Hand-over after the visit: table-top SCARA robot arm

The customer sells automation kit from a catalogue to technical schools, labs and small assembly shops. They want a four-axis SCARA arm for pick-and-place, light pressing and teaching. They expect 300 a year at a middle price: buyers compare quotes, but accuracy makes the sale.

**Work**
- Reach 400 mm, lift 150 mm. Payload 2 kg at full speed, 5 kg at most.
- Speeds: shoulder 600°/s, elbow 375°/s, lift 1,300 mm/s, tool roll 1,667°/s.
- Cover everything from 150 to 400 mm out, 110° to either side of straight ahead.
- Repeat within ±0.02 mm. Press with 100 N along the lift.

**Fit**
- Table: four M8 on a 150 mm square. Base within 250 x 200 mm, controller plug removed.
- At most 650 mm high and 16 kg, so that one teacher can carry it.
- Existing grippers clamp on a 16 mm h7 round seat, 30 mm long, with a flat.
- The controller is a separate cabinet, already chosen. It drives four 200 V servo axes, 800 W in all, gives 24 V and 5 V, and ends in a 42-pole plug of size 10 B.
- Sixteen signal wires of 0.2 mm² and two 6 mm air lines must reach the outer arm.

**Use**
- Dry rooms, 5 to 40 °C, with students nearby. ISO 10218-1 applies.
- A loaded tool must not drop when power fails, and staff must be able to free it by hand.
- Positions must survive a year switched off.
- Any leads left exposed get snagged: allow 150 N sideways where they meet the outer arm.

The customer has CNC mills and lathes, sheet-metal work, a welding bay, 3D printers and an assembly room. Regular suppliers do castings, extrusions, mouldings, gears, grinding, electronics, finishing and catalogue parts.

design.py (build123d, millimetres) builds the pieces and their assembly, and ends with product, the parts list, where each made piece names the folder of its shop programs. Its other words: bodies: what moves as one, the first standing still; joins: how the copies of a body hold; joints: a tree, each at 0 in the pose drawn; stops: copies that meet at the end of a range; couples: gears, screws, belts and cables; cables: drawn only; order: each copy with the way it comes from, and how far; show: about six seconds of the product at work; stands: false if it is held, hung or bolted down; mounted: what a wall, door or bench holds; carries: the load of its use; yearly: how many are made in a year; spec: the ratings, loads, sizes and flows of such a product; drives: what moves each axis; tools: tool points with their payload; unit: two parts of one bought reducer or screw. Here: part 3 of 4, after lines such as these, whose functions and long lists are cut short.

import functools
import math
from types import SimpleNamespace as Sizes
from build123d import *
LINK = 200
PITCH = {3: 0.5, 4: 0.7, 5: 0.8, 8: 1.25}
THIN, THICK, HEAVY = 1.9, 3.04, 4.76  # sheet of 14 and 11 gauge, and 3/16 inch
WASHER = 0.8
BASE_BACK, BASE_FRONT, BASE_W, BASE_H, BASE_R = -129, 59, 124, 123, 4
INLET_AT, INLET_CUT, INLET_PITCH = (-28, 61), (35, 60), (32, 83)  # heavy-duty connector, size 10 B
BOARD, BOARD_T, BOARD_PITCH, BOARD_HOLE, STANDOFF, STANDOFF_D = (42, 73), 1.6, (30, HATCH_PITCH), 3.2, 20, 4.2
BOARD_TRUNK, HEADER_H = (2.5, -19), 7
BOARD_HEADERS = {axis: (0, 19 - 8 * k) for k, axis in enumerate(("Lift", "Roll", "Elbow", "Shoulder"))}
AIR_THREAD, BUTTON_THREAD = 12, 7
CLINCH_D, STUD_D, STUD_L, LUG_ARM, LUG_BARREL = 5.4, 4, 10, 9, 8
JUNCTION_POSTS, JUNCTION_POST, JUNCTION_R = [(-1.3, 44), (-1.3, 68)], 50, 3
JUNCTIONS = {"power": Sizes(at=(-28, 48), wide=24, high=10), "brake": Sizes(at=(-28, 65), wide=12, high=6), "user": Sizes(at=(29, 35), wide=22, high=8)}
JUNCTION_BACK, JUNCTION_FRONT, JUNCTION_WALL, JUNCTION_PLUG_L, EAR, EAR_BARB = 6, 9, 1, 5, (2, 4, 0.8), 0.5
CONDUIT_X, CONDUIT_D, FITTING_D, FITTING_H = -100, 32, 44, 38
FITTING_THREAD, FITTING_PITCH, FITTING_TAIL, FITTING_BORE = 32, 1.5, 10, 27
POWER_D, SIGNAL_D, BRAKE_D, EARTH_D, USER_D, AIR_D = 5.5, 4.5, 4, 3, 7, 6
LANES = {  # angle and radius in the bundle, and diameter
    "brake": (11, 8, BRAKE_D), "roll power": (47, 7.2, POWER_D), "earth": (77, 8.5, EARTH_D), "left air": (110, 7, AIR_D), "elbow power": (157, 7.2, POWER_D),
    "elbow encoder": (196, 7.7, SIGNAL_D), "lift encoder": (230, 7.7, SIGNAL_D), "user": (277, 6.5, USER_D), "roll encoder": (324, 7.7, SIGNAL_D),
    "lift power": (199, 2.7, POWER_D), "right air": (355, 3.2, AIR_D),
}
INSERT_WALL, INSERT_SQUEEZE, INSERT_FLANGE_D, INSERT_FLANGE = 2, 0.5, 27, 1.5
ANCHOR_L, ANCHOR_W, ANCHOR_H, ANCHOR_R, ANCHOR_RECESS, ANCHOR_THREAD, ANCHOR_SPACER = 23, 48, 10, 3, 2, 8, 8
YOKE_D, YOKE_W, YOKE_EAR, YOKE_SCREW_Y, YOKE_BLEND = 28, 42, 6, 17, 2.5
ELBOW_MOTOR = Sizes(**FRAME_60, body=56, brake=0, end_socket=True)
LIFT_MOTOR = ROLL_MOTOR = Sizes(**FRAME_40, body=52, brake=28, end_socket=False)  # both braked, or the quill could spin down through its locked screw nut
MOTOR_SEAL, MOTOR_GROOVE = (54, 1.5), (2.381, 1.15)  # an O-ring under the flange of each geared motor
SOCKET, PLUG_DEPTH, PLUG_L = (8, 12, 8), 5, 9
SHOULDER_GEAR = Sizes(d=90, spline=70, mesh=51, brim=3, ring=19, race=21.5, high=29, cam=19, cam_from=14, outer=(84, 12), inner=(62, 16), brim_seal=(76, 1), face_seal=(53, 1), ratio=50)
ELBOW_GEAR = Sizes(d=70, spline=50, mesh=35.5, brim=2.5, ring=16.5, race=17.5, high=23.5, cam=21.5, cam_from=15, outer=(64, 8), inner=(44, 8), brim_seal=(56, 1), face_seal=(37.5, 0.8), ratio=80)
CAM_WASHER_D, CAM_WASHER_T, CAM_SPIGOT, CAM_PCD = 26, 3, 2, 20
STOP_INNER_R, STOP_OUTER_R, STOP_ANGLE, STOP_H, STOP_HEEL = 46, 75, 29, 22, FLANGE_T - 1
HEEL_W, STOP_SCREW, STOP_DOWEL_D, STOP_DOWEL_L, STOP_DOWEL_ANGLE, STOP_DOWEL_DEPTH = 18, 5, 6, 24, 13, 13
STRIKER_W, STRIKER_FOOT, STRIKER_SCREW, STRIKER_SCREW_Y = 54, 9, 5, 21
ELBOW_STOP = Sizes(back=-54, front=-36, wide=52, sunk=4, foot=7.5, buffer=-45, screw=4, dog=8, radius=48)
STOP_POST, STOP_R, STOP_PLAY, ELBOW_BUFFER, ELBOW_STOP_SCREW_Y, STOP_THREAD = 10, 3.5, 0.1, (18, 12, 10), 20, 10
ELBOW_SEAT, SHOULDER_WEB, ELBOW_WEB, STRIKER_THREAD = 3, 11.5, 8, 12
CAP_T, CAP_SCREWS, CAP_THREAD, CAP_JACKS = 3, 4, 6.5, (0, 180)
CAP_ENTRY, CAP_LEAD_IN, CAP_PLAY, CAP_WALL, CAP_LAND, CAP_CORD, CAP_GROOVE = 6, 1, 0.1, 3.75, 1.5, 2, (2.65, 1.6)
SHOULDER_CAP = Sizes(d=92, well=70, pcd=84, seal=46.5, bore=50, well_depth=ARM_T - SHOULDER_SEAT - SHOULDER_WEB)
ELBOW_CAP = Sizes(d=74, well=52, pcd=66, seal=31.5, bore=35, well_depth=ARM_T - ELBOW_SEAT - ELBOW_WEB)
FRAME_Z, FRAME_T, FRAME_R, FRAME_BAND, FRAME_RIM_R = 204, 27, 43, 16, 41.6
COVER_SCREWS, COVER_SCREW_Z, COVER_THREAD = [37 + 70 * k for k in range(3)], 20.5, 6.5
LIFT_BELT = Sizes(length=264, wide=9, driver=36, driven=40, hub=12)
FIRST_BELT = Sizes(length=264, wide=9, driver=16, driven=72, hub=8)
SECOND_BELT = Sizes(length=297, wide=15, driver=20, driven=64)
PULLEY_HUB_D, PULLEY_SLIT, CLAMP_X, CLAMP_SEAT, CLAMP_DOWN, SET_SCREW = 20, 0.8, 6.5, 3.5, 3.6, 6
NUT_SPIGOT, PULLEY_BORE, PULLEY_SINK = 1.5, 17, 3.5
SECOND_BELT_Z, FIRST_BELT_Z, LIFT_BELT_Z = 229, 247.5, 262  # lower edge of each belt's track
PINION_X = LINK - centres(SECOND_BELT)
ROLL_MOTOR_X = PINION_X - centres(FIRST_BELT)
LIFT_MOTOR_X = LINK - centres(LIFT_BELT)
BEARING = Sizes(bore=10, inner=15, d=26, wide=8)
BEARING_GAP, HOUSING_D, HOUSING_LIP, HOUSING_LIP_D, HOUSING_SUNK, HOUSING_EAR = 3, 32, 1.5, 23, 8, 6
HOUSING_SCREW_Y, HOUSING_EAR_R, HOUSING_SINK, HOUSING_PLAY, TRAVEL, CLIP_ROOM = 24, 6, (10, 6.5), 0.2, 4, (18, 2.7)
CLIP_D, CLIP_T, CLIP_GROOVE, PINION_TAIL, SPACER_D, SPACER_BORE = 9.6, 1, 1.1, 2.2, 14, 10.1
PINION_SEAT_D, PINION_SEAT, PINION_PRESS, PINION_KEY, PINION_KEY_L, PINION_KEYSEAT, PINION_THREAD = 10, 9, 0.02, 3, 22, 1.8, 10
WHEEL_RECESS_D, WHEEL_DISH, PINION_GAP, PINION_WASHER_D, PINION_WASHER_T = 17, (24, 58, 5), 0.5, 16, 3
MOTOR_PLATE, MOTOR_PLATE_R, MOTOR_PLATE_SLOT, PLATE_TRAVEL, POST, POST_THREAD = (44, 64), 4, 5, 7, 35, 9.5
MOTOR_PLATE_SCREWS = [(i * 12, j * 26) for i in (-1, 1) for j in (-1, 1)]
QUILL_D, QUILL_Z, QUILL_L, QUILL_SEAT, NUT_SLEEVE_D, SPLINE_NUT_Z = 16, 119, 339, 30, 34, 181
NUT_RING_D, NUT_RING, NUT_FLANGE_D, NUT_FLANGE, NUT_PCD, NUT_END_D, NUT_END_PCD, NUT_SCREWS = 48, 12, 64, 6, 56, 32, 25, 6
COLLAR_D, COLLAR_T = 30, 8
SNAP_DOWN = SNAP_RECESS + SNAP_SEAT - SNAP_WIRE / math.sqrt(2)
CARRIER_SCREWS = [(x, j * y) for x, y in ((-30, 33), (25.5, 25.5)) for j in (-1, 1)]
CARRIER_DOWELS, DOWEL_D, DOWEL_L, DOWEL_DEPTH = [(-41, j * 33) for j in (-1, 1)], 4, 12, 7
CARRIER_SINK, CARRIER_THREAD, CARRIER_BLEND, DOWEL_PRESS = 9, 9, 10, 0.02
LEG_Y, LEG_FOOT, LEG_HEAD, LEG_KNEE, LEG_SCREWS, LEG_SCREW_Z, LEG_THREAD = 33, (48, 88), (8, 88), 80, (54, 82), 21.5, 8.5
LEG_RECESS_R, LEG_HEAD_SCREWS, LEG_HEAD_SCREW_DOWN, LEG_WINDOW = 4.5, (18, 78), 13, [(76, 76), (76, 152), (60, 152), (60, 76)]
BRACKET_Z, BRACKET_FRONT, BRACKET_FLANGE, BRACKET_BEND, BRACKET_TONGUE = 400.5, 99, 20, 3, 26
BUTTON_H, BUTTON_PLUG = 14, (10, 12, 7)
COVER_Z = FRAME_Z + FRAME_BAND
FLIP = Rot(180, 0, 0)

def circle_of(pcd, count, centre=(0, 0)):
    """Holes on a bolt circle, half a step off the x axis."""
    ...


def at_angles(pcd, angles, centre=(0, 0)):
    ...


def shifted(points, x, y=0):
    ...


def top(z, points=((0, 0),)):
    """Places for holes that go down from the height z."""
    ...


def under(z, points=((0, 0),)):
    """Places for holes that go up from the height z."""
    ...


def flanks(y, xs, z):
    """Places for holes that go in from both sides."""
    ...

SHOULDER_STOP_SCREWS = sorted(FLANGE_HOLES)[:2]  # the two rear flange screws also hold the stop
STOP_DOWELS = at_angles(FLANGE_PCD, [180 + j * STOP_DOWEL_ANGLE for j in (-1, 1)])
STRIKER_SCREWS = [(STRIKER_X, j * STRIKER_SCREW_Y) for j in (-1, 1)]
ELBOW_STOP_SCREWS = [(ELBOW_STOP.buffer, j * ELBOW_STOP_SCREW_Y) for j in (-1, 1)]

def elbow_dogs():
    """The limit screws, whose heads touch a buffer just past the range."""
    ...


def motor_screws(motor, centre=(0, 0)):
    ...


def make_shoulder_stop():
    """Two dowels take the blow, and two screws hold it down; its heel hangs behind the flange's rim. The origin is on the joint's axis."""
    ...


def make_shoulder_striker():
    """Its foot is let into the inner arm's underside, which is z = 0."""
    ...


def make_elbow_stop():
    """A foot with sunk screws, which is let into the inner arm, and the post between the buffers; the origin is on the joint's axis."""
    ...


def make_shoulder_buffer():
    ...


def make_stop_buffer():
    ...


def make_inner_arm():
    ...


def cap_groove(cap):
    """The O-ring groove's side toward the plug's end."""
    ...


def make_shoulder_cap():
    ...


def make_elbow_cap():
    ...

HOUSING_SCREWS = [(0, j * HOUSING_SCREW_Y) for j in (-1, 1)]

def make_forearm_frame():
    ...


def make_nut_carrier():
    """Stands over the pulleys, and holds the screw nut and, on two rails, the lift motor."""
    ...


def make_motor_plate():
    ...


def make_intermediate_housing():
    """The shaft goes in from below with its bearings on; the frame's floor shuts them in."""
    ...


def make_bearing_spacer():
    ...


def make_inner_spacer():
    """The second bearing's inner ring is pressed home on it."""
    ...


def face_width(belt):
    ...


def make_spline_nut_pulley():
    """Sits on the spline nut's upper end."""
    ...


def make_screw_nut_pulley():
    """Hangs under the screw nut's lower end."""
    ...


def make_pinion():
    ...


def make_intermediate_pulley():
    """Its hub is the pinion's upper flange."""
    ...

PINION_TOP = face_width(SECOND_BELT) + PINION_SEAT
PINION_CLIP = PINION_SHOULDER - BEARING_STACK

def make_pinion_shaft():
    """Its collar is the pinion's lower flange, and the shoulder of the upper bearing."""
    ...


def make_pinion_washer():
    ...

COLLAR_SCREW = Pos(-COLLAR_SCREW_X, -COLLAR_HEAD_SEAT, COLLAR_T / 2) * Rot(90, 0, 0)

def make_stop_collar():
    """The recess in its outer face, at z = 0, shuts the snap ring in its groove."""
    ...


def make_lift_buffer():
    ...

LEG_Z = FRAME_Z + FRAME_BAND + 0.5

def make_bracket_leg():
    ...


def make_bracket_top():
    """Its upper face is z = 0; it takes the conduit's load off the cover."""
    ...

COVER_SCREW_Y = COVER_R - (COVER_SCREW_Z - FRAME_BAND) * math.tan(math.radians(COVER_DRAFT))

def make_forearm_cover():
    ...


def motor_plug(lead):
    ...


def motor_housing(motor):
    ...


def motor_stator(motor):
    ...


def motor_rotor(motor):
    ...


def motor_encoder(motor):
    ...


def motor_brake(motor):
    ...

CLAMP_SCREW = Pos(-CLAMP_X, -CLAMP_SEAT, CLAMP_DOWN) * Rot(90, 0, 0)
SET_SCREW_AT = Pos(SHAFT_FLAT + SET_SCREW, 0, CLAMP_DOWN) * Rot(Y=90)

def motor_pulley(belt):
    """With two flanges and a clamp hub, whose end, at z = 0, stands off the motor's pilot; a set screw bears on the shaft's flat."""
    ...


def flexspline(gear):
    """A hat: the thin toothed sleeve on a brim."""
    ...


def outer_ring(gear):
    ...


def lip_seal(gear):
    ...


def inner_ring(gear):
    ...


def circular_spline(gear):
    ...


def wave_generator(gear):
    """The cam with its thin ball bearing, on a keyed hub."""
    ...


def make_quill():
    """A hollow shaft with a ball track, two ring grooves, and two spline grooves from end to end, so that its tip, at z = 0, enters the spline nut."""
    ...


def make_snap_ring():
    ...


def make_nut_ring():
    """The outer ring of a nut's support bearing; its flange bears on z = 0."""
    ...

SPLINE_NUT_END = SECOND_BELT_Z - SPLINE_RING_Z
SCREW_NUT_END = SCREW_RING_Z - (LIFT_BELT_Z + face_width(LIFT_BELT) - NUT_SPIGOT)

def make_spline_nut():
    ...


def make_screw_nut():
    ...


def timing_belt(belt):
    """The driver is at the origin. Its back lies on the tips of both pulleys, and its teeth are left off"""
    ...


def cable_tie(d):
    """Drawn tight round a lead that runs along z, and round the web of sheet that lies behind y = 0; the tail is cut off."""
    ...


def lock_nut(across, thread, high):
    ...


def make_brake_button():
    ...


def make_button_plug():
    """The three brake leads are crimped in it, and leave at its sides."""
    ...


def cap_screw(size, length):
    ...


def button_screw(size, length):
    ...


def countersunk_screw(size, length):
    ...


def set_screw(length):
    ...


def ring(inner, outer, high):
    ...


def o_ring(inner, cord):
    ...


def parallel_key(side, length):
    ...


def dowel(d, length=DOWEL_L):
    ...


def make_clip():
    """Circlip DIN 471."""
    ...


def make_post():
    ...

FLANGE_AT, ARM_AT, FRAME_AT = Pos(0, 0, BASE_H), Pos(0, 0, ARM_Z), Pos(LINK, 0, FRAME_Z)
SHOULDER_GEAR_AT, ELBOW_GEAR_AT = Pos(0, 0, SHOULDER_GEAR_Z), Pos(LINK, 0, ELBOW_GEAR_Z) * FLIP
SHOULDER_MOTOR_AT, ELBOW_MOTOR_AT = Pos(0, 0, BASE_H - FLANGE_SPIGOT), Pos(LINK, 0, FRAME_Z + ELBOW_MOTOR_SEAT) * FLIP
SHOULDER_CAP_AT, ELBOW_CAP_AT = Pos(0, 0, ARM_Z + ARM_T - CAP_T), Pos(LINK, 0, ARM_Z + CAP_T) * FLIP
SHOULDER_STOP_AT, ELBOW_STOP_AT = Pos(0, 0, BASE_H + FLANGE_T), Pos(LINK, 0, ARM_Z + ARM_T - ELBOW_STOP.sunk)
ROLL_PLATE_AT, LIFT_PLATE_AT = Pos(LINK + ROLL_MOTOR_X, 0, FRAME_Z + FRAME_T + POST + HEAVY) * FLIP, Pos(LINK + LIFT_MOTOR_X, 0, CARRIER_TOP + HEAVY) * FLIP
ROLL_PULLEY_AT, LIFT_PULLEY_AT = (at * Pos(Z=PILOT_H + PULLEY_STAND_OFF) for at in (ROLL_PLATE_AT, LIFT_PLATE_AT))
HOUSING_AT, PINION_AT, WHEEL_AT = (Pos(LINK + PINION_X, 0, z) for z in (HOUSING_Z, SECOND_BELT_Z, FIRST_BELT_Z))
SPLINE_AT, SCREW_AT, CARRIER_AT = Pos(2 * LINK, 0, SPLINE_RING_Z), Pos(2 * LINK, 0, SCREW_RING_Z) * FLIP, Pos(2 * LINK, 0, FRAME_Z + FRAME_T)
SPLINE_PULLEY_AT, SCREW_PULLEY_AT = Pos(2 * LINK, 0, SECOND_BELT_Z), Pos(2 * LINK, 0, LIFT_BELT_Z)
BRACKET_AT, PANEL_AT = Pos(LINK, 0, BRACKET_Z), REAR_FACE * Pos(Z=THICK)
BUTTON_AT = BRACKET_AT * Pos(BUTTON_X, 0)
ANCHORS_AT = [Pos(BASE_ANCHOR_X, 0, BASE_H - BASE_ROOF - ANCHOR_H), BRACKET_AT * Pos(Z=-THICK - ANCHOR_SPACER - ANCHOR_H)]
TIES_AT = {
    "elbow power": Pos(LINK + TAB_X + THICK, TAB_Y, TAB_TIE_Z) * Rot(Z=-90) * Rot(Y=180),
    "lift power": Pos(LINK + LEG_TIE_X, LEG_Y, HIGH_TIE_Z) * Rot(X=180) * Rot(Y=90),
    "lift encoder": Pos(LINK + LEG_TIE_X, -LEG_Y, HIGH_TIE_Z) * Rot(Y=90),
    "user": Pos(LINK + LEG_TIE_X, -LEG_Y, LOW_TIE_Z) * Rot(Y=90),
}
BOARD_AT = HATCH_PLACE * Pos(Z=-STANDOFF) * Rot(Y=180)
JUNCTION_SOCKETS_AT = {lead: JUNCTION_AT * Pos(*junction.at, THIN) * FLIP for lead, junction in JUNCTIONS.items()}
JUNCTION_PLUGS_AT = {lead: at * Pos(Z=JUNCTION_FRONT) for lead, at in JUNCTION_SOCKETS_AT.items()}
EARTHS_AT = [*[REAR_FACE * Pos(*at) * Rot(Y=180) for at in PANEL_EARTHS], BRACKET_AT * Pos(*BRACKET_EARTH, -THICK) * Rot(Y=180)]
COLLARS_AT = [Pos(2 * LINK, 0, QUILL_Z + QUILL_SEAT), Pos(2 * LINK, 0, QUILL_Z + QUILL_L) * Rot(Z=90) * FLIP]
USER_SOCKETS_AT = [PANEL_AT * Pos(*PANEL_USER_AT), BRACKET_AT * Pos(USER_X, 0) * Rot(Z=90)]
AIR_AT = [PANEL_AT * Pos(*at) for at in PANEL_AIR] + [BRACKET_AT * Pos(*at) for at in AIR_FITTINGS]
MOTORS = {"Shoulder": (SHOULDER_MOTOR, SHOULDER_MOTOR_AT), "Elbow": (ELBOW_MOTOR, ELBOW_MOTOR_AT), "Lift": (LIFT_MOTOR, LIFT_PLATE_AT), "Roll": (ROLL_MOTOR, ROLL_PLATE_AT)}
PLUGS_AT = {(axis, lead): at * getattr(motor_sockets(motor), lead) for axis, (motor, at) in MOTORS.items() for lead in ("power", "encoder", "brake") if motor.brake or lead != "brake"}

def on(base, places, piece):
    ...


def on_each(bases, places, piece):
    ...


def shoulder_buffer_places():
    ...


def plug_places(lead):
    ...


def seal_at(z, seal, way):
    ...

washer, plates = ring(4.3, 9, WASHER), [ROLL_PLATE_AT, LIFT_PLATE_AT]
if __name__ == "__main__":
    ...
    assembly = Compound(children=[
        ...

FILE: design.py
        *on(FLANGE_AT, top(0, STOP_DOWELS), dowel(STOP_DOWEL_D, STOP_DOWEL_L)),  # Stop dowel
        SHOULDER_STOP_AT * make_shoulder_stop(),  # Shoulder stop-1
        *on(SHOULDER_STOP_AT, top(STOP_H - STOP_SCREW, SHOULDER_STOP_SCREWS), cap_screw(STOP_SCREW, 40)),  # Shoulder stop screw
        *on(SHOULDER_STOP_AT, shoulder_buffer_places(), make_shoulder_buffer()),  # Shoulder buffer

        ARM_AT * make_inner_arm(),  # Inner arm-1
        ARM_AT * make_shoulder_striker(),  # Shoulder striker-1
        *on(ARM_AT, under(STRIKER_SCREW, STRIKER_SCREWS), cap_screw(STRIKER_SCREW, 14)),  # Striker screw
        SHOULDER_CAP_AT * make_shoulder_cap(),  # Shoulder cap-1
        SHOULDER_CAP_AT * Pos(Z=cap_groove(SHOULDER_CAP) + CAP_GROOVE[0] / 2) * o_ring(SHOULDER_CAP.seal, CAP_CORD),  # Shoulder cap O-ring-1
        *on(SHOULDER_CAP_AT, top(CAP_T - 0.04, circle_of(SHOULDER_CAP.pcd, CAP_SCREWS)), countersunk_screw(3, 8)),  # Shoulder cap screw
        ELBOW_CAP_AT * make_elbow_cap(),  # Elbow cap-1
        ELBOW_CAP_AT * Pos(Z=cap_groove(ELBOW_CAP) + CAP_GROOVE[0] / 2) * o_ring(ELBOW_CAP.seal, CAP_CORD),  # Elbow cap O-ring-1
        *on(ELBOW_CAP_AT, top(CAP_T - 0.04, circle_of(ELBOW_CAP.pcd, CAP_SCREWS)), countersunk_screw(3, 8)),  # Elbow cap screw
        ELBOW_STOP_AT * make_elbow_stop(),  # Elbow stop-1
        *on(ELBOW_STOP_AT, top(ELBOW_STOP.foot - ELBOW_STOP.screw, ELBOW_STOP_SCREWS), cap_screw(ELBOW_STOP.screw, 12)),  # Elbow stop screw
        *on(ELBOW_STOP_AT, flanks(STOP_POST / 2, [ELBOW_STOP.buffer], ELBOW_STOP.foot + ELBOW_BUFFER[1] / 2), make_stop_buffer()),  # Stop buffer

        FRAME_AT * make_forearm_frame(),  # Forearm frame-1
        *on(FRAME_AT, under(0, elbow_dogs()), cap_screw(ELBOW_STOP.dog, 10)),  # Elbow limit screw
        ELBOW_MOTOR_AT * Pos(Z=MOTOR_GROOVE[1] / 2) * o_ring(*MOTOR_SEAL),  # Elbow motor O-ring-1
        ELBOW_MOTOR_AT * motor_housing(ELBOW_MOTOR),  # Elbow motor housing-1
        ELBOW_MOTOR_AT * motor_stator(ELBOW_MOTOR),  # Elbow motor stator-1
        ELBOW_MOTOR_AT * motor_rotor(ELBOW_MOTOR),  # Elbow motor rotor-1
        ELBOW_MOTOR_AT * motor_encoder(ELBOW_MOTOR),  # Elbow motor encoder-1
        *on(ELBOW_MOTOR_AT, under(-ELBOW_MOTOR.plate, motor_screws(ELBOW_MOTOR)), cap_screw(4, 12)),  # Elbow motor screw
        ELBOW_GEAR_AT * flexspline(ELBOW_GEAR),  # Elbow flexspline-1
        ELBOW_GEAR_AT * outer_ring(ELBOW_GEAR),  # Elbow bearing outer ring-1
        ELBOW_GEAR_AT * lip_seal(ELBOW_GEAR),  # Elbow lip seal-1
        ELBOW_GEAR_AT * inner_ring(ELBOW_GEAR),  # Elbow bearing inner ring-1
        ELBOW_GEAR_AT * circular_spline(ELBOW_GEAR),  # Elbow circular spline-1
        ELBOW_GEAR_AT * wave_generator(ELBOW_GEAR),  # Elbow wave generator-1
        ELBOW_GEAR_AT * seal_at(0, ELBOW_GEAR.brim_seal, 1) * o_ring(*ELBOW_GEAR.brim_seal),  # Elbow brim O-ring-1
        ELBOW_GEAR_AT * seal_at(ELBOW_GEAR.high, ELBOW_GEAR.face_seal, -1) * o_ring(*ELBOW_GEAR.face_seal),  # Elbow spline O-ring-1
        *on(ELBOW_GEAR_AT, top(ELBOW_GEAR.ring, circle_of(*ELBOW_GEAR.outer)), cap_screw(3, 25)),  # Elbow reducer screw
        *on(ELBOW_GEAR_AT, top(ELBOW_GEAR.high + ELBOW_WEB, circle_of(*ELBOW_GEAR.inner)), cap_screw(3, 20)),  # Elbow output screw

        SPLINE_AT * make_nut_ring(),  # Spline nut bearing-1
        SPLINE_AT * make_spline_nut(),  # Spline nut-1
        *on(SPLINE_AT, top(NUT_FLANGE, circle_of(NUT_PCD, NUT_SCREWS)), cap_screw(4, 12)),  # Spline nut screw
        SPLINE_PULLEY_AT * make_spline_nut_pulley(),  # Spline nut pulley-1
        *on(SPLINE_PULLEY_AT, top(face_width(SECOND_BELT) - 2 * PULLEY_SINK, circle_of(NUT_END_PCD, NUT_SCREWS)), cap_screw(3, 16)),  # Spline pulley screw
        HOUSING_AT * make_intermediate_housing(),  # Intermediate housing-1
        *on(HOUSING_AT, [Pos(Z=0), Pos(Z=BEARING.wide + BEARING_GAP)], ring(BEARING.inner + 0.1, BEARING.d, BEARING.wide)),  # Pinion bearing outer ring
        *on(HOUSING_AT, [Pos(Z=0), Pos(Z=BEARING.wide + BEARING_GAP)], ring(BEARING.bore, BEARING.inner, BEARING.wide)),  # Pinion bearing inner ring
        HOUSING_AT * Pos(Z=BEARING.wide) * make_bearing_spacer(),  # Bearing spacer-1
        HOUSING_AT * Pos(Z=BEARING.wide) * make_inner_spacer(),  # Inner spacer-1
        *on(FRAME_AT, under(HOUSING_SINK[1], shifted(HOUSING_SCREWS, PINION_X)), washer),  # Housing washer
        *on(FRAME_AT, under(HOUSING_SINK[1] - WASHER, shifted(HOUSING_SCREWS, PINION_X)), cap_screw(4, 12)),  # Housing screw
        PINION_AT * make_pinion_shaft(),  # Pinion shaft-1
        PINION_AT * make_pinion(),  # Pinion-1
        PINION_AT * Pos(Z=PINION_CLIP - CLIP_T - 0.05) * make_clip(),  # Pinion clip-1
        PINION_AT * Pos(PINION_SEAT_D / 2 - PINION_KEYSEAT, 0, PINION_TOP - PINION_KEY_L / 2) * parallel_key(PINION_KEY, PINION_KEY_L),  # Pinion key-1
        WHEEL_AT * make_intermediate_pulley(),  # Intermediate pulley-1
        PINION_AT * Pos(Z=PINION_TOP + PINION_GAP) * make_pinion_washer(),  # Pinion washer-1
        PINION_AT * Pos(Z=PINION_TOP + PINION_GAP + PINION_WASHER_T - 0.02) * countersunk_screw(4, 12),  # Pinion screw-1
        PINION_AT * Pos(Z=0.5) * timing_belt(SECOND_BELT),  # Second roll belt-1
        Pos(LINK + ROLL_MOTOR_X, 0, FIRST_BELT_Z + 0.5) * timing_belt(FIRST_BELT),  # First roll belt-1
        *on(FRAME_AT, top(FRAME_T, shifted(MOTOR_PLATE_SCREWS, ROLL_MOTOR_X)), make_post()),  # Motor post
        *on(Location(), plates, make_motor_plate()),  # Motor plate
        *on_each(plates, under(0, MOTOR_PLATE_SCREWS), washer),  # Plate washer
        *on_each(plates, under(-WASHER, MOTOR_PLATE_SCREWS), cap_screw(4, 12)),  # Plate screw
        *on_each(plates, under(-ROLL_MOTOR.plate, motor_screws(ROLL_MOTOR)), cap_screw(4, 10)),  # Small motor screw
        ROLL_PLATE_AT * motor_housing(ROLL_MOTOR),  # Roll motor housing-1
        ROLL_PLATE_AT * motor_stator(ROLL_MOTOR),  # Roll motor stator-1
        ROLL_PLATE_AT * motor_rotor(ROLL_MOTOR),  # Roll motor rotor-1
        ROLL_PLATE_AT * motor_brake(ROLL_MOTOR),  # Roll motor brake-1
        ROLL_PLATE_AT * motor_encoder(ROLL_MOTOR),  # Roll motor encoder-1
        ROLL_PULLEY_AT * motor_pulley(FIRST_BELT),  # Roll motor pulley-1
        *on_each([ROLL_PULLEY_AT, LIFT_PULLEY_AT], [CLAMP_SCREW], cap_screw(3, 10)),  # Pulley clamp screw
        *on_each([ROLL_PULLEY_AT, LIFT_PULLEY_AT], [SET_SCREW_AT], set_screw(SET_SCREW)),  # Pulley set screw

        CARRIER_AT * make_nut_carrier(),  # Nut carrier-1
        *on(CARRIER_AT, top(-DOWEL_DEPTH, CARRIER_DOWELS), dowel(DOWEL_D)),  # Carrier dowel
        *on(CARRIER_AT, under(CARRIER_SINK - FRAME_T, CARRIER_SCREWS), cap_screw(4, 25)),  # Carrier screw
        SCREW_AT * make_nut_ring(),  # Screw nut bearing-1
        SCREW_AT * make_screw_nut(),  # Screw nut-1
        *on(SCREW_AT, under(0, circle_of(NUT_PCD, NUT_SCREWS)), cap_screw(4, 12)),  # Screw nut screw
        SCREW_PULLEY_AT * make_screw_nut_pulley(),  # Screw nut pulley-1
        *on(SCREW_PULLEY_AT, under(PULLEY_SINK, circle_of(NUT_END_PCD, NUT_SCREWS)), cap_screw(3, 12)),  # Screw pulley screw
        Pos(LINK + LIFT_MOTOR_X, 0, LIFT_BELT_Z + 0.5) * timing_belt(LIFT_BELT),  # Lift belt-1
        LIFT_PLATE_AT * motor_housing(LIFT_MOTOR),  # Lift motor housing-1
        LIFT_PLATE_AT * motor_stator(LIFT_MOTOR),  # Lift motor stator-1
        LIFT_PLATE_AT * motor_rotor(LIFT_MOTOR),  # Lift motor rotor-1
        LIFT_PLATE_AT * motor_brake(LIFT_MOTOR),  # Lift motor brake-1

        LIFT_PLATE_AT * motor_encoder(LIFT_MOTOR),  # Lift motor encoder-1
        LIFT_PULLEY_AT * motor_pulley(LIFT_BELT),  # Lift motor pulley-1
        *on(Location(), plug_places("power"), motor_plug("power")),  # Motor plug
        *on(Location(), plug_places("encoder"), motor_plug("encoder")),  # Encoder plug
        *on(Location(), plug_places("brake"), motor_plug("brake")),  # Brake plug
        Pos(2 * LINK, 0, QUILL_Z) * make_quill(),  # Quill-1
        *on(Location(), COLLARS_AT, make_stop_collar()),  # Stop collar
        *on_each(COLLARS_AT, [COLLAR_SCREW], cap_screw(3, 10)),  # Collar screw
        *on_each(COLLARS_AT, top(SNAP_DOWN), make_snap_ring()),  # Snap ring
        *on_each(COLLARS_AT, top(COLLAR_T), make_lift_buffer()),  # Lift buffer

        *[Pos(LINK, y, LEG_Z) * Rot(X=90) * make_bracket_leg() for y in (-LEG_Y, LEG_Y + THICK)],  # Bracket leg
        *on(FRAME_AT, flanks(LEG_Y + THICK, LEG_SCREWS, LEG_SCREW_Z), button_screw(4, 10)),  # Leg screw
        BRACKET_AT * make_bracket_top(),  # Bracket top-1
        *on(BRACKET_AT, flanks(LEG_Y + THICK, LEG_HEAD_SCREWS, -LEG_HEAD_SCREW_DOWN), button_screw(3, 6)),  # Bracket screw
        BUTTON_AT * make_brake_button(),  # Brake release button-1
        BUTTON_AT * lock_nut(10, BUTTON_THREAD, 2),  # Button nut-1
        BUTTON_AT * Pos(Z=-BUTTON_H) * make_button_plug(),  # Button plug-1
        *on(Location(), [TIES_AT["elbow power"], TIES_AT["lift power"]], cable_tie(POWER_D)),  # Power lead tie
        TIES_AT["lift encoder"] * cable_tie(SIGNAL_D),  # Encoder lead tie-1
        TIES_AT["user"] * cable_tie(USER_D),  # User lead tie-1
        Pos(LINK, 0, COVER_Z) * make_forearm_cover(),  # Forearm cover-1
        *on(FRAME_AT, flanks(COVER_SCREW_Y + 0.03, COVER_SCREWS, COVER_SCREW_Z), button_screw(3, 8)),  # Cover screw
    ])


# ---------------------------------------------------------------- the product

MADE = {
    "Base housing": ("aluminium 6063-T6", "silver anodised aluminium"),
    "Front plate": ("aluminium 5052-H32", "silver anodised aluminium"),
    "Rear panel": ("steel DC01", "zinc steel"),
    "Battery hatch": ("steel DC01", "zinc steel"),
    "Encoder board": ("FR4", "green"),
    "Junction plate": ("steel DC01", "zinc steel"),
    "Shoulder flange": ("aluminium 6061-T6", "silver anodised aluminium"),
    "Shoulder stop": ("aluminium 6061-T6", "black anodised"),
    "Elbow stop": ("steel C45", "blackened steel"),
    "Stop buffer": ("TPU", "black rubber"),
    "Lift buffer": ("TPU", "light grey plastic"),
    "Cam washer": ("steel C45", "blackened steel"),
    "Inner arm": ("aluminium 6061-T6", "white paint"),
    "Shoulder cap": ("aluminium 6061-T6", "white paint"),
    "Elbow cap": ("aluminium 6061-T6", "white paint"),
    "Forearm frame": ("aluminium 6061-T6", "silver anodised aluminium"),
    "Nut carrier": ("aluminium 6061-T6", "aluminium"),
    "Motor plate": ("mild steel S235", "zinc steel"),
    "Intermediate housing": ("aluminium 6061-T6", "aluminium"),
    "Bearing spacer": ("aluminium 6061-T6", "aluminium"),
    "Inner spacer": ("steel C45", "blackened steel"),
    "Pinion shaft": ("steel C45", "blackened steel"),
    "Pinion washer": ("steel C45", "blackened steel"),
    "Pinion": ("aluminium 6061-T6", "silver anodised aluminium"),
    "Intermediate pulley": ("aluminium 6061-T6", "silver anodised aluminium"),
    "Spline nut pulley": ("aluminium 6061-T6", "silver anodised aluminium"),
    "Screw nut pulley": ("aluminium 6061-T6", "silver anodised aluminium"),
    "Stop collar": ("steel C45", "nickel"),
    "Bracket leg": ("mild steel S235", "zinc steel"),
    "Bracket top": ("mild steel S235", "zinc steel"),
    "Forearm cover": ("ABS V0", "white plastic"),
    "Shoulder buffer": ("TPU", "black rubber"),
    "Shoulder striker": ("steel C45", "zinc steel"),
    "Harness anchor": ("aluminium 6061-T6", "aluminium"),
    "Harness yoke": ("aluminium 6061-T6", "aluminium"),
}
# Standard parts, and how many of each
STANDARD = {
    "Front plate screw": ("ISO7380 M4x8", 7), "Rear panel screw": ("ISO7380 M4x10", 7), "Inlet screw": ("ISO4762 M4x10", 4), "Inlet nut": ("CLINCH M4", 4),
    "Earth stud": ("STUD M4x10", 3), "Earth nut": ("ISO10511 M4", 3), "Junction screw": ("ISO7380 M4x10", 4),
    "Hatch screw": ("ISO7380 M3x5", 2), "Board standoff": ("STANDOFF M3x20", 4), "Board screw": ("ISO7380 M3x6", 4),
    "Flange screw": ("ISO4762 M5x20", 6), "Flange dowel": ("ISO2338 5x12", 1), "Shoulder motor screw": ("ISO4762 M4x14", 4), "Shoulder reducer screw": ("ISO4762 M3x25", 12), "Shoulder output screw": ("ISO4762 M3x25", 16),
    "Cam screw": ("ISO4762 M3x10", 6), "Shaft end screw": ("ISO4762 M4x12", 2), "Shoulder stop screw": ("ISO4762 M5x40", 2), "Stop dowel": ("ISO2338 6x24", 2), "Striker screw": ("ISO4762 M5x14", 2),
    "Shoulder cap screw": ("ISO10642 M3x8", 4), "Elbow cap screw": ("ISO10642 M3x8", 4), "Elbow stop screw": ("ISO4762 M4x12", 2), "Elbow limit screw": ("ISO4762 M8x10", 2),
    "Elbow motor screw": ("ISO4762 M4x12", 4), "Elbow reducer screw": ("ISO4762 M3x25", 8), "Elbow output screw": ("ISO4762 M3x20", 8),
    "Shoulder brim O-ring": ("ORING 76x1", 1), "Shoulder spline O-ring": ("ORING 53x1", 1), "Shoulder cap O-ring": ("ORING 46.5x2", 1), "Shoulder motor O-ring": ("ORING 54x1.5", 1),
    "Elbow brim O-ring": ("ORING 56x1", 1), "Elbow spline O-ring": ("ORING 37.5x0.8", 1), "Elbow cap O-ring": ("ORING 31.5x2", 1), "Elbow motor O-ring": ("ORING 54x1.5", 1),
    "Spline nut screw": ("ISO4762 M4x12", 6), "Spline pulley screw": ("ISO4762 M3x16", 6), "Screw nut screw": ("ISO4762 M4x12", 6), "Screw pulley screw": ("ISO4762 M3x12", 6),
    "Pinion bearing outer ring": ("BEARING 6000", 2), "Pinion bearing inner ring": ("BEARING 6000", 2), "Pinion screw": ("ISO10642 M4x12", 1),
    "Housing washer": ("ISO7089 M4", 2), "Housing screw": ("ISO4762 M4x12", 2), "Plate washer": ("ISO7089 M4", 8), "Plate screw": ("ISO4762 M4x12", 8),
    "Small motor screw": ("ISO4762 M4x10", 4), "Pulley set screw": ("ISO4026 M3x6", 2), "Pulley clamp screw": ("ISO4762 M3x10", 2), "Carrier dowel": ("ISO2338 4x12", 2), "Carrier screw": ("ISO4762 M4x25", 4),
    "Collar screw": ("ISO4762 M3x10", 2), "Leg screw": ("ISO7380 M4x10", 4), "Bracket screw": ("ISO7380 M3x6", 4), "Cover screw": ("ISO7380 M3x8", 6),
    "Anchor screw": ("ISO10642 M3x20", 4), "Yoke screw": ("ISO4762 M3x12", 4),
}
PLATED = ("Hatch screw", "Shoulder cap screw", "Elbow cap screw", "Elbow limit screw", "Collar screw", "Cover screw", "Anchor screw")


def some(name, *numbers):
    return [f"{name}-{n}" for n in numbers]


def each(*names):
    return [f"{name}-{n + 1}" for name in names for n in range(STANDARD[name][1] if name in STANDARD else 1)]


def threads(points, size, start, end, male=False, pitch=None):
    return [{"male": male, "d": size, "pitch": pitch or PITCH[size], "from": [x, y, start], "to": [x, y, end]} for x, y in points]


def bought(name, material, finish, grams, tapped_holes=()):
    return {"bought": name, "material": material, "finish": finish, "grams": grams, **({"threads": tapped_holes} if tapped_holes else {})}


def motor_pieces(axis, name, housing, stator, rotor, encoder, brake=0):
    motor = MOTORS[axis][0]
    return {
        f"{axis} motor housing": bought(name, "aluminium", "black paint", housing),
        f"{axis} motor stator": bought(name, "steel", "copper", stator),
        f"{axis} motor rotor": bought(name, "steel", "steel", rotor, threads(CENTRE, 4, motor.reach, motor.reach - 10) if motor.shaft > 8 else ()),
        f"{axis} motor encoder": bought(name, "PBT-GF30", "dark red plastic", encoder),
        **({f"{axis} motor brake": bought(name, "steel", "dark grey paint", brake)} if brake else {}),
    }


def reducer_pieces(axis, gear, name, hat, outer, inner, spline, cam):
    return {
        f"{axis} flexspline": bought(name, "steel", "chrome", hat),
        f"{axis} bearing outer ring": bought(name, "steel", "chrome", outer),
        f"{axis} lip seal": bought(name, "rubber NBR", "black rubber", 3),
        f"{axis} bearing inner ring": bought(name, "steel", "steel", inner, threads(circle_of(*gear.inner), 3, gear.race, gear.race - 8)),
        f"{axis} circular spline": bought(name, "steel", "steel", spline),
        f"{axis} wave generator": bought(name, "steel", "steel", cam, threads(circle_of(CAM_PCD, 3), 3, gear.cam, gear.cam - 9)),
    }


CENTRE, BALL_SCREW = [(0, 0)], "rotary ball screw spline 1616, high-speed type DN 100000, hollow shaft 339 long with two ring grooves, spline nut on a transfer sleeve"
SMALL_MOTOR = "AC servo motor 200 V 100 W 0.32 N m 1.1 A, 6000 rpm at most, 40 flange, 17-bit absolute encoder, brake 24 V 7 W 0.32 N m"
HUB_THREADS = [
    {"male": False, "d": 3, "pitch": PITCH[3], "from": [-CLAMP_X, PULLEY_SLIT / 2, CLAMP_DOWN], "to": [-CLAMP_X, 2 * CLAMP_SEAT, CLAMP_DOWN]},
    {"male": False, "d": 3, "pitch": PITCH[3], "from": [PULLEY_HUB_D / 2, 0, CLAMP_DOWN], "to": [ROLL_MOTOR.shaft / 2, 0, CLAMP_DOWN]},
]
JUNCTION_NAMES = {"power": "12 poles 250 V 9 A", "brake": "3 poles 5 A", "user": "16 poles 2 A"}
PIECES = {
    **{name: {"folder": name.lower().replace(" ", "_"), "material": material, "finish": finish} for name, (material, finish) in MADE.items()},
    **{name: {"bought": size, **({"finish": "zinc steel"} if name in PLATED else {})} for name, (size, _) in STANDARD.items()},
    **motor_pieces("Shoulder", "AC servo motor 200 V 400 W 1.27 N m 2.8 A, 6000 rpm at most, 60 flange, shaft seal, 17-bit absolute encoder", 270, 620, 330, 80),
    **motor_pieces("Elbow", "AC servo motor 200 V 200 W 0.64 N m 1.6 A, 6000 rpm at most, 60 flange, shaft seal, 17-bit absolute encoder", 220, 380, 220, 80),
    **motor_pieces("Lift", SMALL_MOTOR, 150, 170, 100, 50, 200),
    **motor_pieces("Roll", SMALL_MOTOR, 150, 170, 100, 50, 200),
    **reducer_pieces("Shoulder", SHOULDER_GEAR, "strain wave reducer, hat type, size 20, 50:1, with crossed roller bearing", 75, 260, 220, 95, 150),
    **reducer_pieces("Elbow", ELBOW_GEAR, "strain wave reducer, hat type, size 14, 80:1, with crossed roller bearing", 40, 165, 95, 40, 70),
    "Quill": bought(BALL_SCREW, "steel", "steel", 265),
    "Spline nut": bought(BALL_SCREW, "steel", "steel", 230, threads(circle_of(NUT_END_PCD, NUT_SCREWS), 3, SPLINE_NUT_END, SPLINE_NUT_END - 9)),
    "Screw nut": bought(BALL_SCREW, "steel", "steel", 200, threads(circle_of(NUT_END_PCD, NUT_SCREWS), 3, SCREW_NUT_END, SCREW_NUT_END - 9)),
    "Spline nut bearing": bought(BALL_SCREW, "steel", "steel", 150),
    "Screw nut bearing": bought(BALL_SCREW, "steel", "steel", 150),
    "Snap ring": bought("round wire snap ring DIN 7993 A 16", "spring steel", "blackened steel", 0.7),
    "Lift motor pulley": bought("timing pulley 3GT, 36 teeth for a 9 mm belt, two flanges, clamp hub, bore 8", "aluminium", "silver anodised aluminium", 33, HUB_THREADS),
    "Roll motor pulley": bought("timing pulley 3GT, 16 teeth for a 9 mm belt, two flanges, clamp hub, bore 8", "aluminium", "silver anodised aluminium", 9, HUB_THREADS),
    "Lift belt": bought("timing belt 264-3GT-9", "rubber CR", "black rubber", 6),
    "First roll belt": bought("timing belt 264-3GT-9", "rubber CR", "black rubber", 6),
    "Second roll belt": bought("timing belt 297-3GT-15", "rubber CR", "black rubber", 11),
    "Motor key": bought("parallel key DIN 6885 A 5x5x18", "steel", "steel", 3),
    "Pinion clip": bought("circlip DIN 471 10x1", "spring steel", "blackened steel", 0.4),
    "Pinion key": bought("parallel key DIN 6885 A 3x3x22", "steel", "steel", 1.5),
    "Motor post": bought("hexagon standoff M4 x 35, male-female", "steel", "zinc steel", 16, threads(CENTRE, 4, 0, -8, True) + threads(CENTRE, 4, POST, POST - 10)),
    "Junction post": bought("hexagon standoff M4 x 50, female-female", "aluminium", "aluminium", 7, threads(CENTRE, 4, 0, 10) + threads(CENTRE, 4, JUNCTION_POST, JUNCTION_POST - 10)),
    "Motor plug": bought("keyed servo motor power plug, 4 poles 250 V", "PBT-GF30", "black plastic", 4),
    "Encoder plug": bought("keyed encoder plug, 6 poles and screen", "PBT-GF30", "grey plastic", 4),
    "Brake plug": bought("keyed brake plug, 2 poles", "PBT-GF30", "white plastic", 3),
    **{f"Harness {lead} socket": bought(f"keyed snap-in panel socket, {poles}", "PA6", "white plastic", 4) for lead, poles in JUNCTION_NAMES.items()},
    **{f"Harness {lead} plug": bought(f"keyed crimp plug, {poles}", "PA6", "white plastic", 3) for lead, poles in JUNCTION_NAMES.items()},
    "Controller inlet": bought("heavy-duty connector 10 B, bulkhead housing with 42-pole insert 250 V 10 A", "aluminium", "grey paint", 190),
    "Earth lug": bought("angled ring terminal M4 for 1.5 mm2", "copper", "tin", 1),
    "Jack screw": bought("D-sub jack screw, 4-40 inside, M3 x 4 outside", "brass", "nickel", 0.8, threads(CENTRE, 3, 0, -4, True)),
    "User socket": bought("D-sub socket, 26 poles", "steel", "nickel", 10),
    "Air fitting": bought("bulkhead push-in union for 6 mm tube", "brass", "nickel", 18, threads(CENTRE, AIR_THREAD, 0, -14, True, 1)),
    "Air fitting nut": bought("lock nut M12 x 1, 14 across flats", "brass", "nickel", 2, threads(CENTRE, AIR_THREAD, 0, 4, False, 1)),
    "Brake release button": bought("push button 24 V 1 A, change-over, M7 bush, with a keyed socket", "brass", "black plastic", 4, threads(CENTRE, BUTTON_THREAD, 3, -THICK, True, 0.75)),
    "Button plug": bought("keyed crimp plug for the push button, 6 poles, with a clamp for three leads", "PBT-GF30", "white plastic", 2),
    "Button nut": bought("lock nut M7 x 0.75", "brass", "nickel", 0.8, threads(CENTRE, BUTTON_THREAD, 0, 2, False, 0.75)),
    "Conduit fitting": bought("swivel fitting M32 x 1.5 for corrugated conduit 32", "PA6", "black plastic", 28, threads(CENTRE, FITTING_THREAD, 0, -FITTING_TAIL, True, FITTING_PITCH)),
    "Cable insert": bought("slit rubber insert with two flanges for a cable clamp, bore 20", "rubber NBR", "black rubber", 3),
    "Anchor spacer": bought("spacer sleeve 3.2 x 6 x 8", "brass", "nickel", 1.4),
    **{f"{lead} lead tie": bought("cable tie 2.5 x 100", "PA66", "white plastic", 0.2) for lead in ("Power", "Encoder", "User")},
    "Conduit nut": bought("lock nut M32 x 1.5", "brass", "nickel", 22, threads(CENTRE, FITTING_THREAD, 0, 6, False, FITTING_PITCH)),
}


def motor_parts(axis):
    return each(*[name for name in PIECES if name.startswith(f"{axis} motor ") and name.split()[-1] in ("housing", "stator", "rotor", "brake", "encoder")])


def motor_case(axis):
    return [name for name in motor_parts(axis) if "rotor" not in name]


def reducer_parts(axis):
    return each(*[f"{axis} {part}" for part in ("flexspline", "bearing outer ring", "lip seal", "bearing inner ring", "circular spline", "wave generator")])


PLUG_PIECES = {"power": "Motor plug", "encoder": "Encoder plug", "brake": "Brake plug"}
PLUGS = {key: f"{piece}-{n}" for lead, piece in PLUG_PIECES.items() for n, key in enumerate([key for key in PLUGS_AT if key[1] == lead], 1)}
TIES = {"Power lead tie-1": "Bracket top-1", "Power lead tie-2": "Bracket leg-2", "Encoder lead tie-1": "Bracket leg-1", "User lead tie-1": "Bracket leg-1"}
BODIES = {
    "base": ["Base housing-1"],
    "shoulder rotor": each("Shoulder motor rotor", "Shoulder wave generator") + ["Motor key-1", "Cam washer-1", "Shaft end screw-1"] + some("Cam screw", 1, 2, 3),
    "inner arm": each("Inner arm", "Shoulder bearing inner ring", "Shoulder circular spline", "Shoulder spline O-ring", "Shoulder output screw", "Shoulder striker", "Striker screw", "Shoulder cap", "Shoulder cap O-ring", "Shoulder cap screw",
                      "Elbow cap", "Elbow cap O-ring", "Elbow cap screw", "Elbow stop", "Elbow stop screw", "Elbow bearing inner ring", "Elbow circular spline", "Elbow spline O-ring", "Elbow output screw") + some("Stop buffer", 1, 2),
    "forearm": each("Forearm frame", "Elbow limit screw", "Elbow motor screw", "Elbow motor O-ring", "Elbow flexspline", "Elbow bearing outer ring", "Elbow lip seal", "Elbow brim O-ring", "Elbow reducer screw", "Spline nut bearing", "Spline nut screw",
                    "Intermediate housing", "Pinion bearing outer ring", "Bearing spacer", "Housing washer", "Housing screw", "Second roll belt", "First roll belt", "Lift belt", "Plate washer", "Plate screw", "Small motor screw",
                    "Nut carrier", "Carrier dowel", "Carrier screw", "Screw nut bearing", "Screw nut screw", "Leg screw", "Bracket top", "Bracket screw", "Brake release button", "Button nut", "Button plug", "Conduit nut", "Forearm cover", "Cover screw")
    + motor_case("Elbow") + motor_case("Lift") + motor_case("Roll") + some("Motor post", 1, 2, 3, 4) + some("Motor plate", 1, 2) + some("Bracket leg", 1, 2) + [plug for (axis, _), plug in PLUGS.items() if axis != "Shoulder"]
    + ["Conduit fitting-2", "Cable insert-2", "User socket-2", "Earth stud-3", "Earth lug-3", "Earth nut-3"] + some("Jack screw", 3, 4) + some("Air fitting", 3, 4) + some("Air fitting nut", 3, 4)
    + ["Harness anchor-2", "Harness yoke-2"] + some("Anchor screw", 3, 4) + some("Anchor spacer", 1, 2) + some("Yoke screw", 3, 4) + list(TIES),
    "elbow rotor": each("Elbow motor rotor", "Elbow wave generator") + ["Motor key-2", "Cam washer-2", "Shaft end screw-2"] + some("Cam screw", 4, 5, 6),
    "spline nut": each("Spline nut", "Spline nut pulley", "Spline pulley screw"),
    "pinion": each("Pinion shaft", "Pinion", "Pinion bearing inner ring", "Inner spacer", "Pinion clip", "Pinion key", "Intermediate pulley", "Pinion washer", "Pinion screw"),
    "roll rotor": each("Roll motor rotor", "Roll motor pulley") + ["Pulley clamp screw-1", "Pulley set screw-1"],
    "screw nut": each("Screw nut", "Screw nut pulley", "Screw pulley screw"),
    "lift rotor": each("Lift motor rotor", "Lift motor pulley") + ["Pulley clamp screw-2", "Pulley set screw-2"],
    "quill": each("Quill", "Collar screw") + some("Stop collar", 1, 2) + some("Snap ring", 1, 2) + some("Lift buffer", 1, 2),
}
X, Y, Z = (1, 0, 0), (0, 1, 0), (0, 0, 1)
BACK, NEAR, BELOW = (-1, 0, 0), (0, -1, 0), (0, 0, -1)


def hinge(name, parent, x, z, moves=None, reach=None):
    return {"name": name, "type": "hinge", "on": parent, "moves": moves or name, "at": [x, 0, z], "axis": Z, **({"range": [-reach, reach]} if reach else {})}


def put(copies, way=None, travel=40):
    return {"put": copies, **({"from": way, "travel": travel} if way else {})}


def group(name, *steps):
    return {"group": name, "steps": list(steps)}


def laid_on(belt):
    return {"put": each(belt), "in_place": "wound"}


def both_sides(name):
    names = each(name)
    return [put(names[: len(names) // 2], NEAR, 20), put(names[len(names) // 2 :], Y, 20)]


def reducer_steps(axis, n, out):
    """Motor and reducer meet from the two sides of their flange."""
    back = tuple(-v for v in out)
    return [
        put(each(f"{axis} motor O-ring"), back, 20), group(f"{axis} motor", put(motor_parts(axis)), put([f"Motor key-{n}"], X, 10)), put([f"@{axis} motor"], back, 60), put(each(f"{axis} motor screw"), back, 110),
        group(f"{axis} reducer", put(reducer_parts(axis)), put(each(f"{axis} brim O-ring"), back, 10), put(each(f"{axis} spline O-ring"), out, 10)), put([f"@{axis} reducer"], out, 50),
        put(each(f"{axis} reducer screw"), out), put([f"Cam washer-{n}"], out, 20), put(some("Cam screw", 3 * n - 2, 3 * n - 1, 3 * n) + [f"Shaft end screw-{n}"], out, 30),
    ]


def belt_motor_steps(axis, n):
    """Plate and pulley go on the motor. It is lowered into its slack belt at the near end of the plate's slots, and drawn back to tension it."""
    return [
        group(f"{axis} drive", put(motor_parts(axis)), put([f"Motor plate-{n}"], BELOW), put(some("Small motor screw", 2 * n - 1, 2 * n), Z, 110), put(each(f"{axis} motor pulley"), BELOW, 30),
              put([f"Pulley clamp screw-{n}"], Y, 20), put([f"Pulley set screw-{n}"], X, 20)),
        {"put": [f"@{axis} drive"], "path": [[PLATE_TRAVEL / 2, 0, 0], [0, 0, 60]]}, put(some("Plate washer", *range(4 * n - 3, 4 * n + 1)), Z, 20), put(some("Plate screw", *range(4 * n - 3, 4 * n + 1)), Z, 20),
    ]


def stop_steps(axis, buffer):
    return [group(f"{axis} stop", put(each(f"{axis} stop")), put([f"{buffer}-1"], NEAR, 10), put([f"{buffer}-2"], Y, 10)), put([f"@{axis} stop"], Z), put(each(f"{axis} stop screw"), Z, 50)]


def collar_steps(n, out, screw_side):
    """The collar is pushed past its place while the ring is sprung into the groove, and then drawn back over it."""
    return [put([f"Lift buffer-{n}"], out, 50), put([f"Stop collar-{n}"], out, 50), {"put": [f"Snap ring-{n}"], "in_place": "opened"}, put([f"Collar screw-{n}"], screw_side, 30)]


def anchor_steps(n):
    """The insert is opened at its slit and laid round the leads; then the yoke is screwed home."""
    pair, up_and_in = (2 * n - 1, 2 * n), [[-YOKE_D / 2, 0, 0], [0, 0, -20]]
    return [
        put([f"Harness anchor-{n}"], BELOW, 20), put(some("Anchor screw", *pair), Z, 30),
        *[{"put": [f"{piece}-{n}"], "path": up_and_in} for piece in ("Cable insert", "Harness yoke")], put(some("Yoke screw", *pair), BACK, 20),
    ]


def cap_steps(axis, out):
    return [group(f"{axis} cap", put(each(f"{axis} cap")), put(each(f"{axis} cap O-ring"), tuple(-v for v in out), 10)), put([f"@{axis} cap"], out, 30), put(each(f"{axis} cap screw"), out, 20)]


def service_steps(n, earths, out):
    """Earth studs, user socket and air fittings, in the rear panel and in the bracket."""
    pair, inside = (2 * n - 1, 2 * n), tuple(-v for v in out)
    return [
        put(some("Earth stud", *earths), out, 20), put([f"User socket-{n}"] + some("Air fitting", *pair), out, 30), put(some("Jack screw", *pair), out, 20),
        put(some("Air fitting nut", *pair), inside, 30), put(some("Earth lug", *earths), inside, 30), put(some("Earth nut", *earths), inside, 30),
    ]


def plug_steps(axis):
    return [put([PLUGS[key]], tuple(round(v) for v in Plane(at).z_dir), 7) for key, at in PLUGS_AT.items() if key[0] == axis]


ORDER = [
    put(each("Base housing")), put(each("Flange dowel"), Z, 20),
    group("shoulder", put(each("Shoulder flange")), put(each("Stop dowel"), Z, 20), *reducer_steps("Shoulder", 1, Z)), put(["@shoulder"], Z, 130), put(each("Flange screw"), Z),
    *stop_steps("Shoulder", "Shoulder buffer"), *plug_steps("Shoulder"),
    group("arm", put(each("Inner arm")), put(each("Shoulder striker"), BELOW, 20), put(each("Striker screw"), BELOW, 20), *stop_steps("Elbow", "Stop buffer")),
    put(["@arm"], Z), put(each("Shoulder output screw"), Z, 50), *cap_steps("Shoulder", Z),
    group(
        "forearm", put(each("Forearm frame")), *reducer_steps("Elbow", 2, BELOW), put(each("Elbow limit screw"), BELOW, 20), put(each("Carrier dowel"), Z, 20),
        # The spline nut goes in on its transfer sleeve, which keeps the balls in
        put(each("Spline nut bearing", "Spline nut"), Z, 70), put(each("Spline nut screw"), Z), put(each("Spline nut pulley"), Z), put(each("Spline pulley screw"), Z),
        # Each bearing is pressed on by its inner ring, and each pulley with the shaft's end on the anvil: no force passes through the balls
        group("pinion", put(each("Pinion shaft")), put(each("Pinion key"), X, 10), put(each("Pinion"), Z, 30),
              put(["Pinion bearing outer ring-2", "Pinion bearing inner ring-2"], BELOW, 30), put(each("Inner spacer", "Bearing spacer"), BELOW, 30),
              put(["Pinion bearing outer ring-1", "Pinion bearing inner ring-1"], BELOW, 30), put(each("Pinion clip"), BELOW, 10)),
        group("intermediate shaft", put(each("Intermediate housing")), put(["@pinion"], BELOW, 60), put(each("Intermediate pulley"), Z, 20), put(each("Pinion washer"), Z, 20), put(each("Pinion screw"), Z, 20)),
        put(["@intermediate shaft"], Z), laid_on("Second roll belt"), put(each("Housing washer"), BELOW), put(each("Housing screw"), BELOW), laid_on("First roll belt"),
        # The screw nut never leaves the quill: the upper collar keeps it on, and carrier, pulley and slack belt go over the tip. The ring's screws stay finger-tight
        group("quill", put(each("Quill", "Screw nut", "Screw nut bearing")), *collar_steps(2, Z, BACK), put(each("Nut carrier"), BELOW, 180), put(each("Screw nut screw"), Z),
              put(each("Screw nut pulley"), BELOW, 170), put(each("Screw pulley screw"), BELOW, 60), laid_on("Lift belt")),
        # The tip pushes the transfer sleeve out. Without their motors both nuts turn freely: the quill is run up and down by hand to centre the screw nut's ring, which is then tightened
        put(["@quill"], Z, 160), put(each("Carrier screw"), BELOW), *collar_steps(1, BELOW, NEAR),
        put(some("Motor post", 1, 2, 3, 4), Z, 20), *belt_motor_steps("Roll", 1), *belt_motor_steps("Lift", 2),
    ),
    put(["@forearm"], Z), put(each("Elbow output screw"), BELOW, 50), *cap_steps("Elbow", BELOW),
    *plug_steps("Elbow"), *plug_steps("Roll"), *plug_steps("Lift"),
    put(["Bracket leg-1"], NEAR, 30), put(["Bracket leg-2"], Y, 30), *both_sides("Leg screw"),
    group("bracket", put(each("Bracket top")), *service_steps(2, [3], Z), put(["Conduit fitting-2"], Z, 20), put(each("Conduit nut"), BELOW, 30), put(some("Anchor spacer", 1, 2), BELOW, 20), *anchor_steps(2),
          put(each("Brake release button"), BELOW, 30), put(each("Button nut"), Z, 20), put(each("Button plug"), BELOW, 10)),
    put(["@bracket"], Z), *both_sides("Bracket screw"), {"put": list(TIES), "in_place": "tied"},
    # The cover goes over the harness's free base end; for service it is lifted 125 mm and tipped back along the conduit
    put(each("Forearm cover"), Z, 250), *both_sides("Cover screw"),
    put(["Conduit fitting-1"], Z, 20), *anchor_steps(1),
    group("junction", put(each("Junction plate")), put(each(*[f"Harness {lead} socket" for lead in JUNCTIONS]), BACK, 20)),
    group("panel", put(each("Rear panel")), put(each("Inlet nut"), X, 20), put(each("Board standoff"), BACK, 30), *service_steps(1, [1, 2], BACK), put(each("Controller inlet"), BACK, 30), put(each("Inlet screw"), BACK),
          put(each("Encoder board"), X, 20), put(each("Board screw"), X, 20), put(some("Junction post", 1, 2), X, 20), put(some("Junction screw", 1, 2), BACK, 20),
          put(["@junction"], X, 20), put(some("Junction screw", 3, 4), X, 20), put(each(*[f"Harness {lead} plug" for lead in JUNCTIONS]), X, 10)),
    put(["@panel"], BACK, 80), put(each("Rear panel screw"), BACK, 20), put(each("Battery hatch"), BACK, 20), put(each("Hatch screw"), BACK, 20),
    put(each("Front plate"), X, 20), put(each("Front plate screw"), X, 20),
]

CONDUIT = [("base", CONDUIT_X, BASE_H + 12, 90), ("base", CONDUIT_X, 280, 90), ("base", -82, 414, 72), ("inner arm", 76, 541, 0), ("inner arm", 179, 481, -60), ("forearm", LINK, BRACKET_Z + 12, -90)]
POWER, SIGNAL, BRAKE, USER, AIR = (POWER_D, "orange plastic"), (SIGNAL_D, "green plastic"), (BRAKE_D, "black plastic"), (USER_D, "grey plastic"), (AIR_D, "blue plastic")
EARTH = (EARTH_D, "yellow plastic")


def arch(across=0, outward=0):
    """A lane through the conduit."""
    ways = [(math.cos(math.radians(heading)), math.sin(math.radians(heading))) for *_, heading in CONDUIT]
    return [[body, [x - outward * dz, across, z + outward * dx], [dx, 0, dz]] for (body, x, z, _), (dx, dz) in zip(CONDUIT, ways)]


def lane(lead):
    """From under the base's anchor, through the conduit, to under the forearm's."""
    angle, radius, _ = LANES[lead]
    outward, across = at_angles(2 * radius, [angle])[0]
    through_base = [leaves("base", ANCHORS_AT[0] * Pos(-outward, across, z)) for z in (-INSERT_FLANGE, ANCHOR_H)]
    return [*through_base, *arch(across, outward), enters("forearm", ANCHORS_AT[1] * Pos(outward, across, -INSERT_FLANGE))]


def tied(lead):
    return leaves("forearm", TIES_AT[lead] * Pos(Y=LANES[lead][2] / 2))


def leaves(body, place):
    return [body, list(place.position), list(Plane(place).z_dir)]


def enters(body, place):
    return [body, list(place.position), list(-Plane(place).z_dir)]


def pin(x, y):
    """The back of the inlet's insert."""
    return leaves("base", PANEL_AT * Pos(INLET_AT[0] + x, INLET_AT[1] + y, -12) * FLIP)


def header(at):
    return BOARD_AT * Pos(*at, BOARD_T + HEADER_H)


def pigtail(lead, x=0):
    """The back of a socket in the junction plate."""
    return leaves("base", JUNCTION_SOCKETS_AT[lead] * Pos(x, 0, -JUNCTION_BACK))


def harness(lead, x=0):
    return leaves("base", JUNCTION_PLUGS_AT[lead] * Pos(x, 0, JUNCTION_PLUG_L))


def encoder_lead(axis):
    return leaves("base", header(BOARD_HEADERS[axis]))


def button_lead(end, side, way):
    long, wide, high = BUTTON_PLUG
    return ["forearm", list((BUTTON_AT * Pos(end * long / 2, side * wide / 4, -BUTTON_H - high / 2)).position), way]


def plug(axis, lead):
    return enters("base" if axis == "Shoulder" else "forearm", PLUGS_AT[axis, lead] * Pos(Z=PLUG_L))


def in_base(x, y, z, way):
    return ["base", [x, y, z], way]


def in_forearm(x, y, z, way):
    return ["forearm", [LINK + x, y, z], way]


def cable(kind, *through):
    return {"d": kind[0], "finish": kind[1], "through": list(through)}


AIR_ENDS, USER_ENDS = [at * Pos(Z=-14) * FLIP for at in AIR_AT], [at * Pos(Z=-6) * FLIP for at in USER_SOCKETS_AT]
EARTH_ENDS = [at * Pos(LUG_ARM, 0, LUG_BARREL) for at in EARTHS_AT]

# Rails, all from the controller through the inlet:
#   servo drives, 200 V three-phase: one screened 4 x 0.75 mm2 cable a motor, with its earth. Fuses and the stop circuit, which cuts all four, are the controller's.
#     A stop is of category 1: on the stop button or a mains failure the drives brake along the path, fed by the arm's own energy, and are then cut.
#     The planner keeps each joint its braking distance from the end of its range. If a drive drops out, a relay puts resistors across its motor,
#     which brake with the peak torque at top speed; then about 20 J at worst, of the arm's 55, reach the shoulder's buffer.
#     Each drive's current is limited to its joint's peak torque, also in a stop or a collision: shoulder 3.2 A, elbow 1.3 A, lift 3 A, roll 2.4 A.
#   24 V, 0.6 A: the brakes of lift and roll, from their output or, by the release button, from the steady 24 V; they close without power.
#   5 V, 0.5 A, and four RS-485 pairs: by the screened trunk to the encoder board, and from there one screened 6-core cable an encoder.
#   3.6 V, 0.4 mA at most: the board's two AA lithium cells, 5.2 Ah, keep the four turn counts for 13000 hours with the 5 V off.
#   User services, rear panel to bracket: 16 wires of 0.2 mm2 and two air tubes.
#   Earth, 1.5 mm2: from the inlet to the rear panel, and from a second stud there to the bracket; base and frame hang on them by screws in bare threads.
# The conduit's harness is built on the bench. Its base end is plugs, a lug and tube ends that pass the roof's hole,
# and its loops there let the rear panel come out 75 mm. The two anchors take its pull and twist; under the cover the long leads are tied to the bracket.
CABLES = [
    cable((CONDUIT_D, "black plastic"), *arch()),
    # On the rear panel
    *[cable(POWER, pin(x, -13), pigtail("power", x)) for x in (-8, 0, 8)],
    cable(BRAKE, pin(0, 4), pigtail("brake")),
    cable(USER, leaves("base", USER_ENDS[0]), pigtail("user")),
    cable(EARTH, pin(-9, -25), in_base(-111, 37, 30, (3, 0, -7)), in_base(-111, 37, 23, (-4, 0, -9)), enters("base", EARTH_ENDS[0])),
    cable((6, "green plastic"), pin(12, -4), in_base(-91, 12, 58, (4, -3, 0)), in_base(-83, -1, 58, (1, -6, 0)), in_base(-86, -15, 57, (-6, -9, -1)), enters("base", header(BOARD_TRUNK))),
    # To the shoulder
    cable(POWER, pin(2, -25), in_base(-62, 49, 14, (3, 0, -1)), in_base(-41, 40, 13, (7, -6, 2)), in_base(-32, 15, 33, (-1, -4, 5)), plug("Shoulder", "power")),
    cable(SIGNAL, encoder_lead("Shoulder"), in_base(-75, -47, 56, (4, -7, -9)), in_base(-74, -48, 26, (-1, 5, -7)), in_base(-74, -24, 18, (2, 9, 2)), plug("Shoulder", "encoder")),
    # The harness
    cable(POWER, harness("power", 8), in_base(-42, 9, 45, (8, -9, 2)), in_base(-34, -4, 56, (1, -3, 6)), in_base(-39, -8, 73, (-7, 1, 9)), in_base(-87, 3, 91, (-5, 0, 7)),
          *lane("elbow power"), in_forearm(-18, 2, 355, (-9, -5, -9)), tied("elbow power"), in_forearm(-31, -4, 302, (-1, 0, -5)), plug("Elbow", "power")),
    cable(POWER, harness("power"), in_base(-41, 37, 56, (4, 4, 5)), in_base(-40, 49, 74, (-5, 5, 9)), in_base(-52, 51, 86, (-6, -1, 3)), in_base(-97, 12, 85, (-6, -9, 8)),
          *lane("roll power"), in_forearm(27, -2, 340, (7, -4, -9)), plug("Roll", "power")),
    cable(POWER, harness("power", -8), in_base(-39, 43, 53, (9, 1, 6)), in_base(-29, 40, 66, (2, -3, 6)), in_base(-32, 27, 81, (-6, -8, 5)), in_base(-88, 2, 83, (-8, -3, 8)),
          *lane("lift power"), in_forearm(-2, 1, 366, (1, 1, -6)), in_forearm(5, 7, 353, (6, 5, -5)), tied("lift power"), in_forearm(85, 8, 363, (8, -9, -2)), in_forearm(96, -3, 355, (7, -5, -9)), plug("Lift", "power")),
    cable(BRAKE, harness("brake"), in_base(-47, 37, 76, (2, 5, 7)), in_base(-54, 46, 92, (-9, 2, 6)), in_base(-105, 7, 89, (-2, -9, 9)),
          *lane("brake"), in_forearm(13, -6, 359, (2, -3, -2)), in_forearm(22, -15, 358, (9, -6, 4)), button_lead(-1, -1, X)),
    cable(BRAKE, button_lead(1, 1, X), in_forearm(91, 6, 378, (9, 0, -5)), plug("Lift", "brake")),
    cable(BRAKE, button_lead(-1, 1, BACK), in_forearm(40, 4, 377, (-8, 1, -7)), plug("Roll", "brake")),
    cable(SIGNAL, encoder_lead("Elbow"), in_base(-69, -46, 69, (9, 0, -4)), in_base(-55, -39, 65, (8, 9, 0)), in_base(-50, -27, 68, (0, 9, 4)),
          *lane("elbow encoder"), in_forearm(-5, -2, 352, (1, 0, -6)), plug("Elbow", "encoder")),
    cable(SIGNAL, encoder_lead("Roll"), in_base(-75, -31, 72, (3, 1, -6)), in_base(-75, -23, 55, (-6, 8, -9)), in_base(-87, -14, 50, (-8, 4, 1)),
          *lane("roll encoder"), in_forearm(10, -5, 368, (7, -1, -8)), plug("Roll", "encoder")),
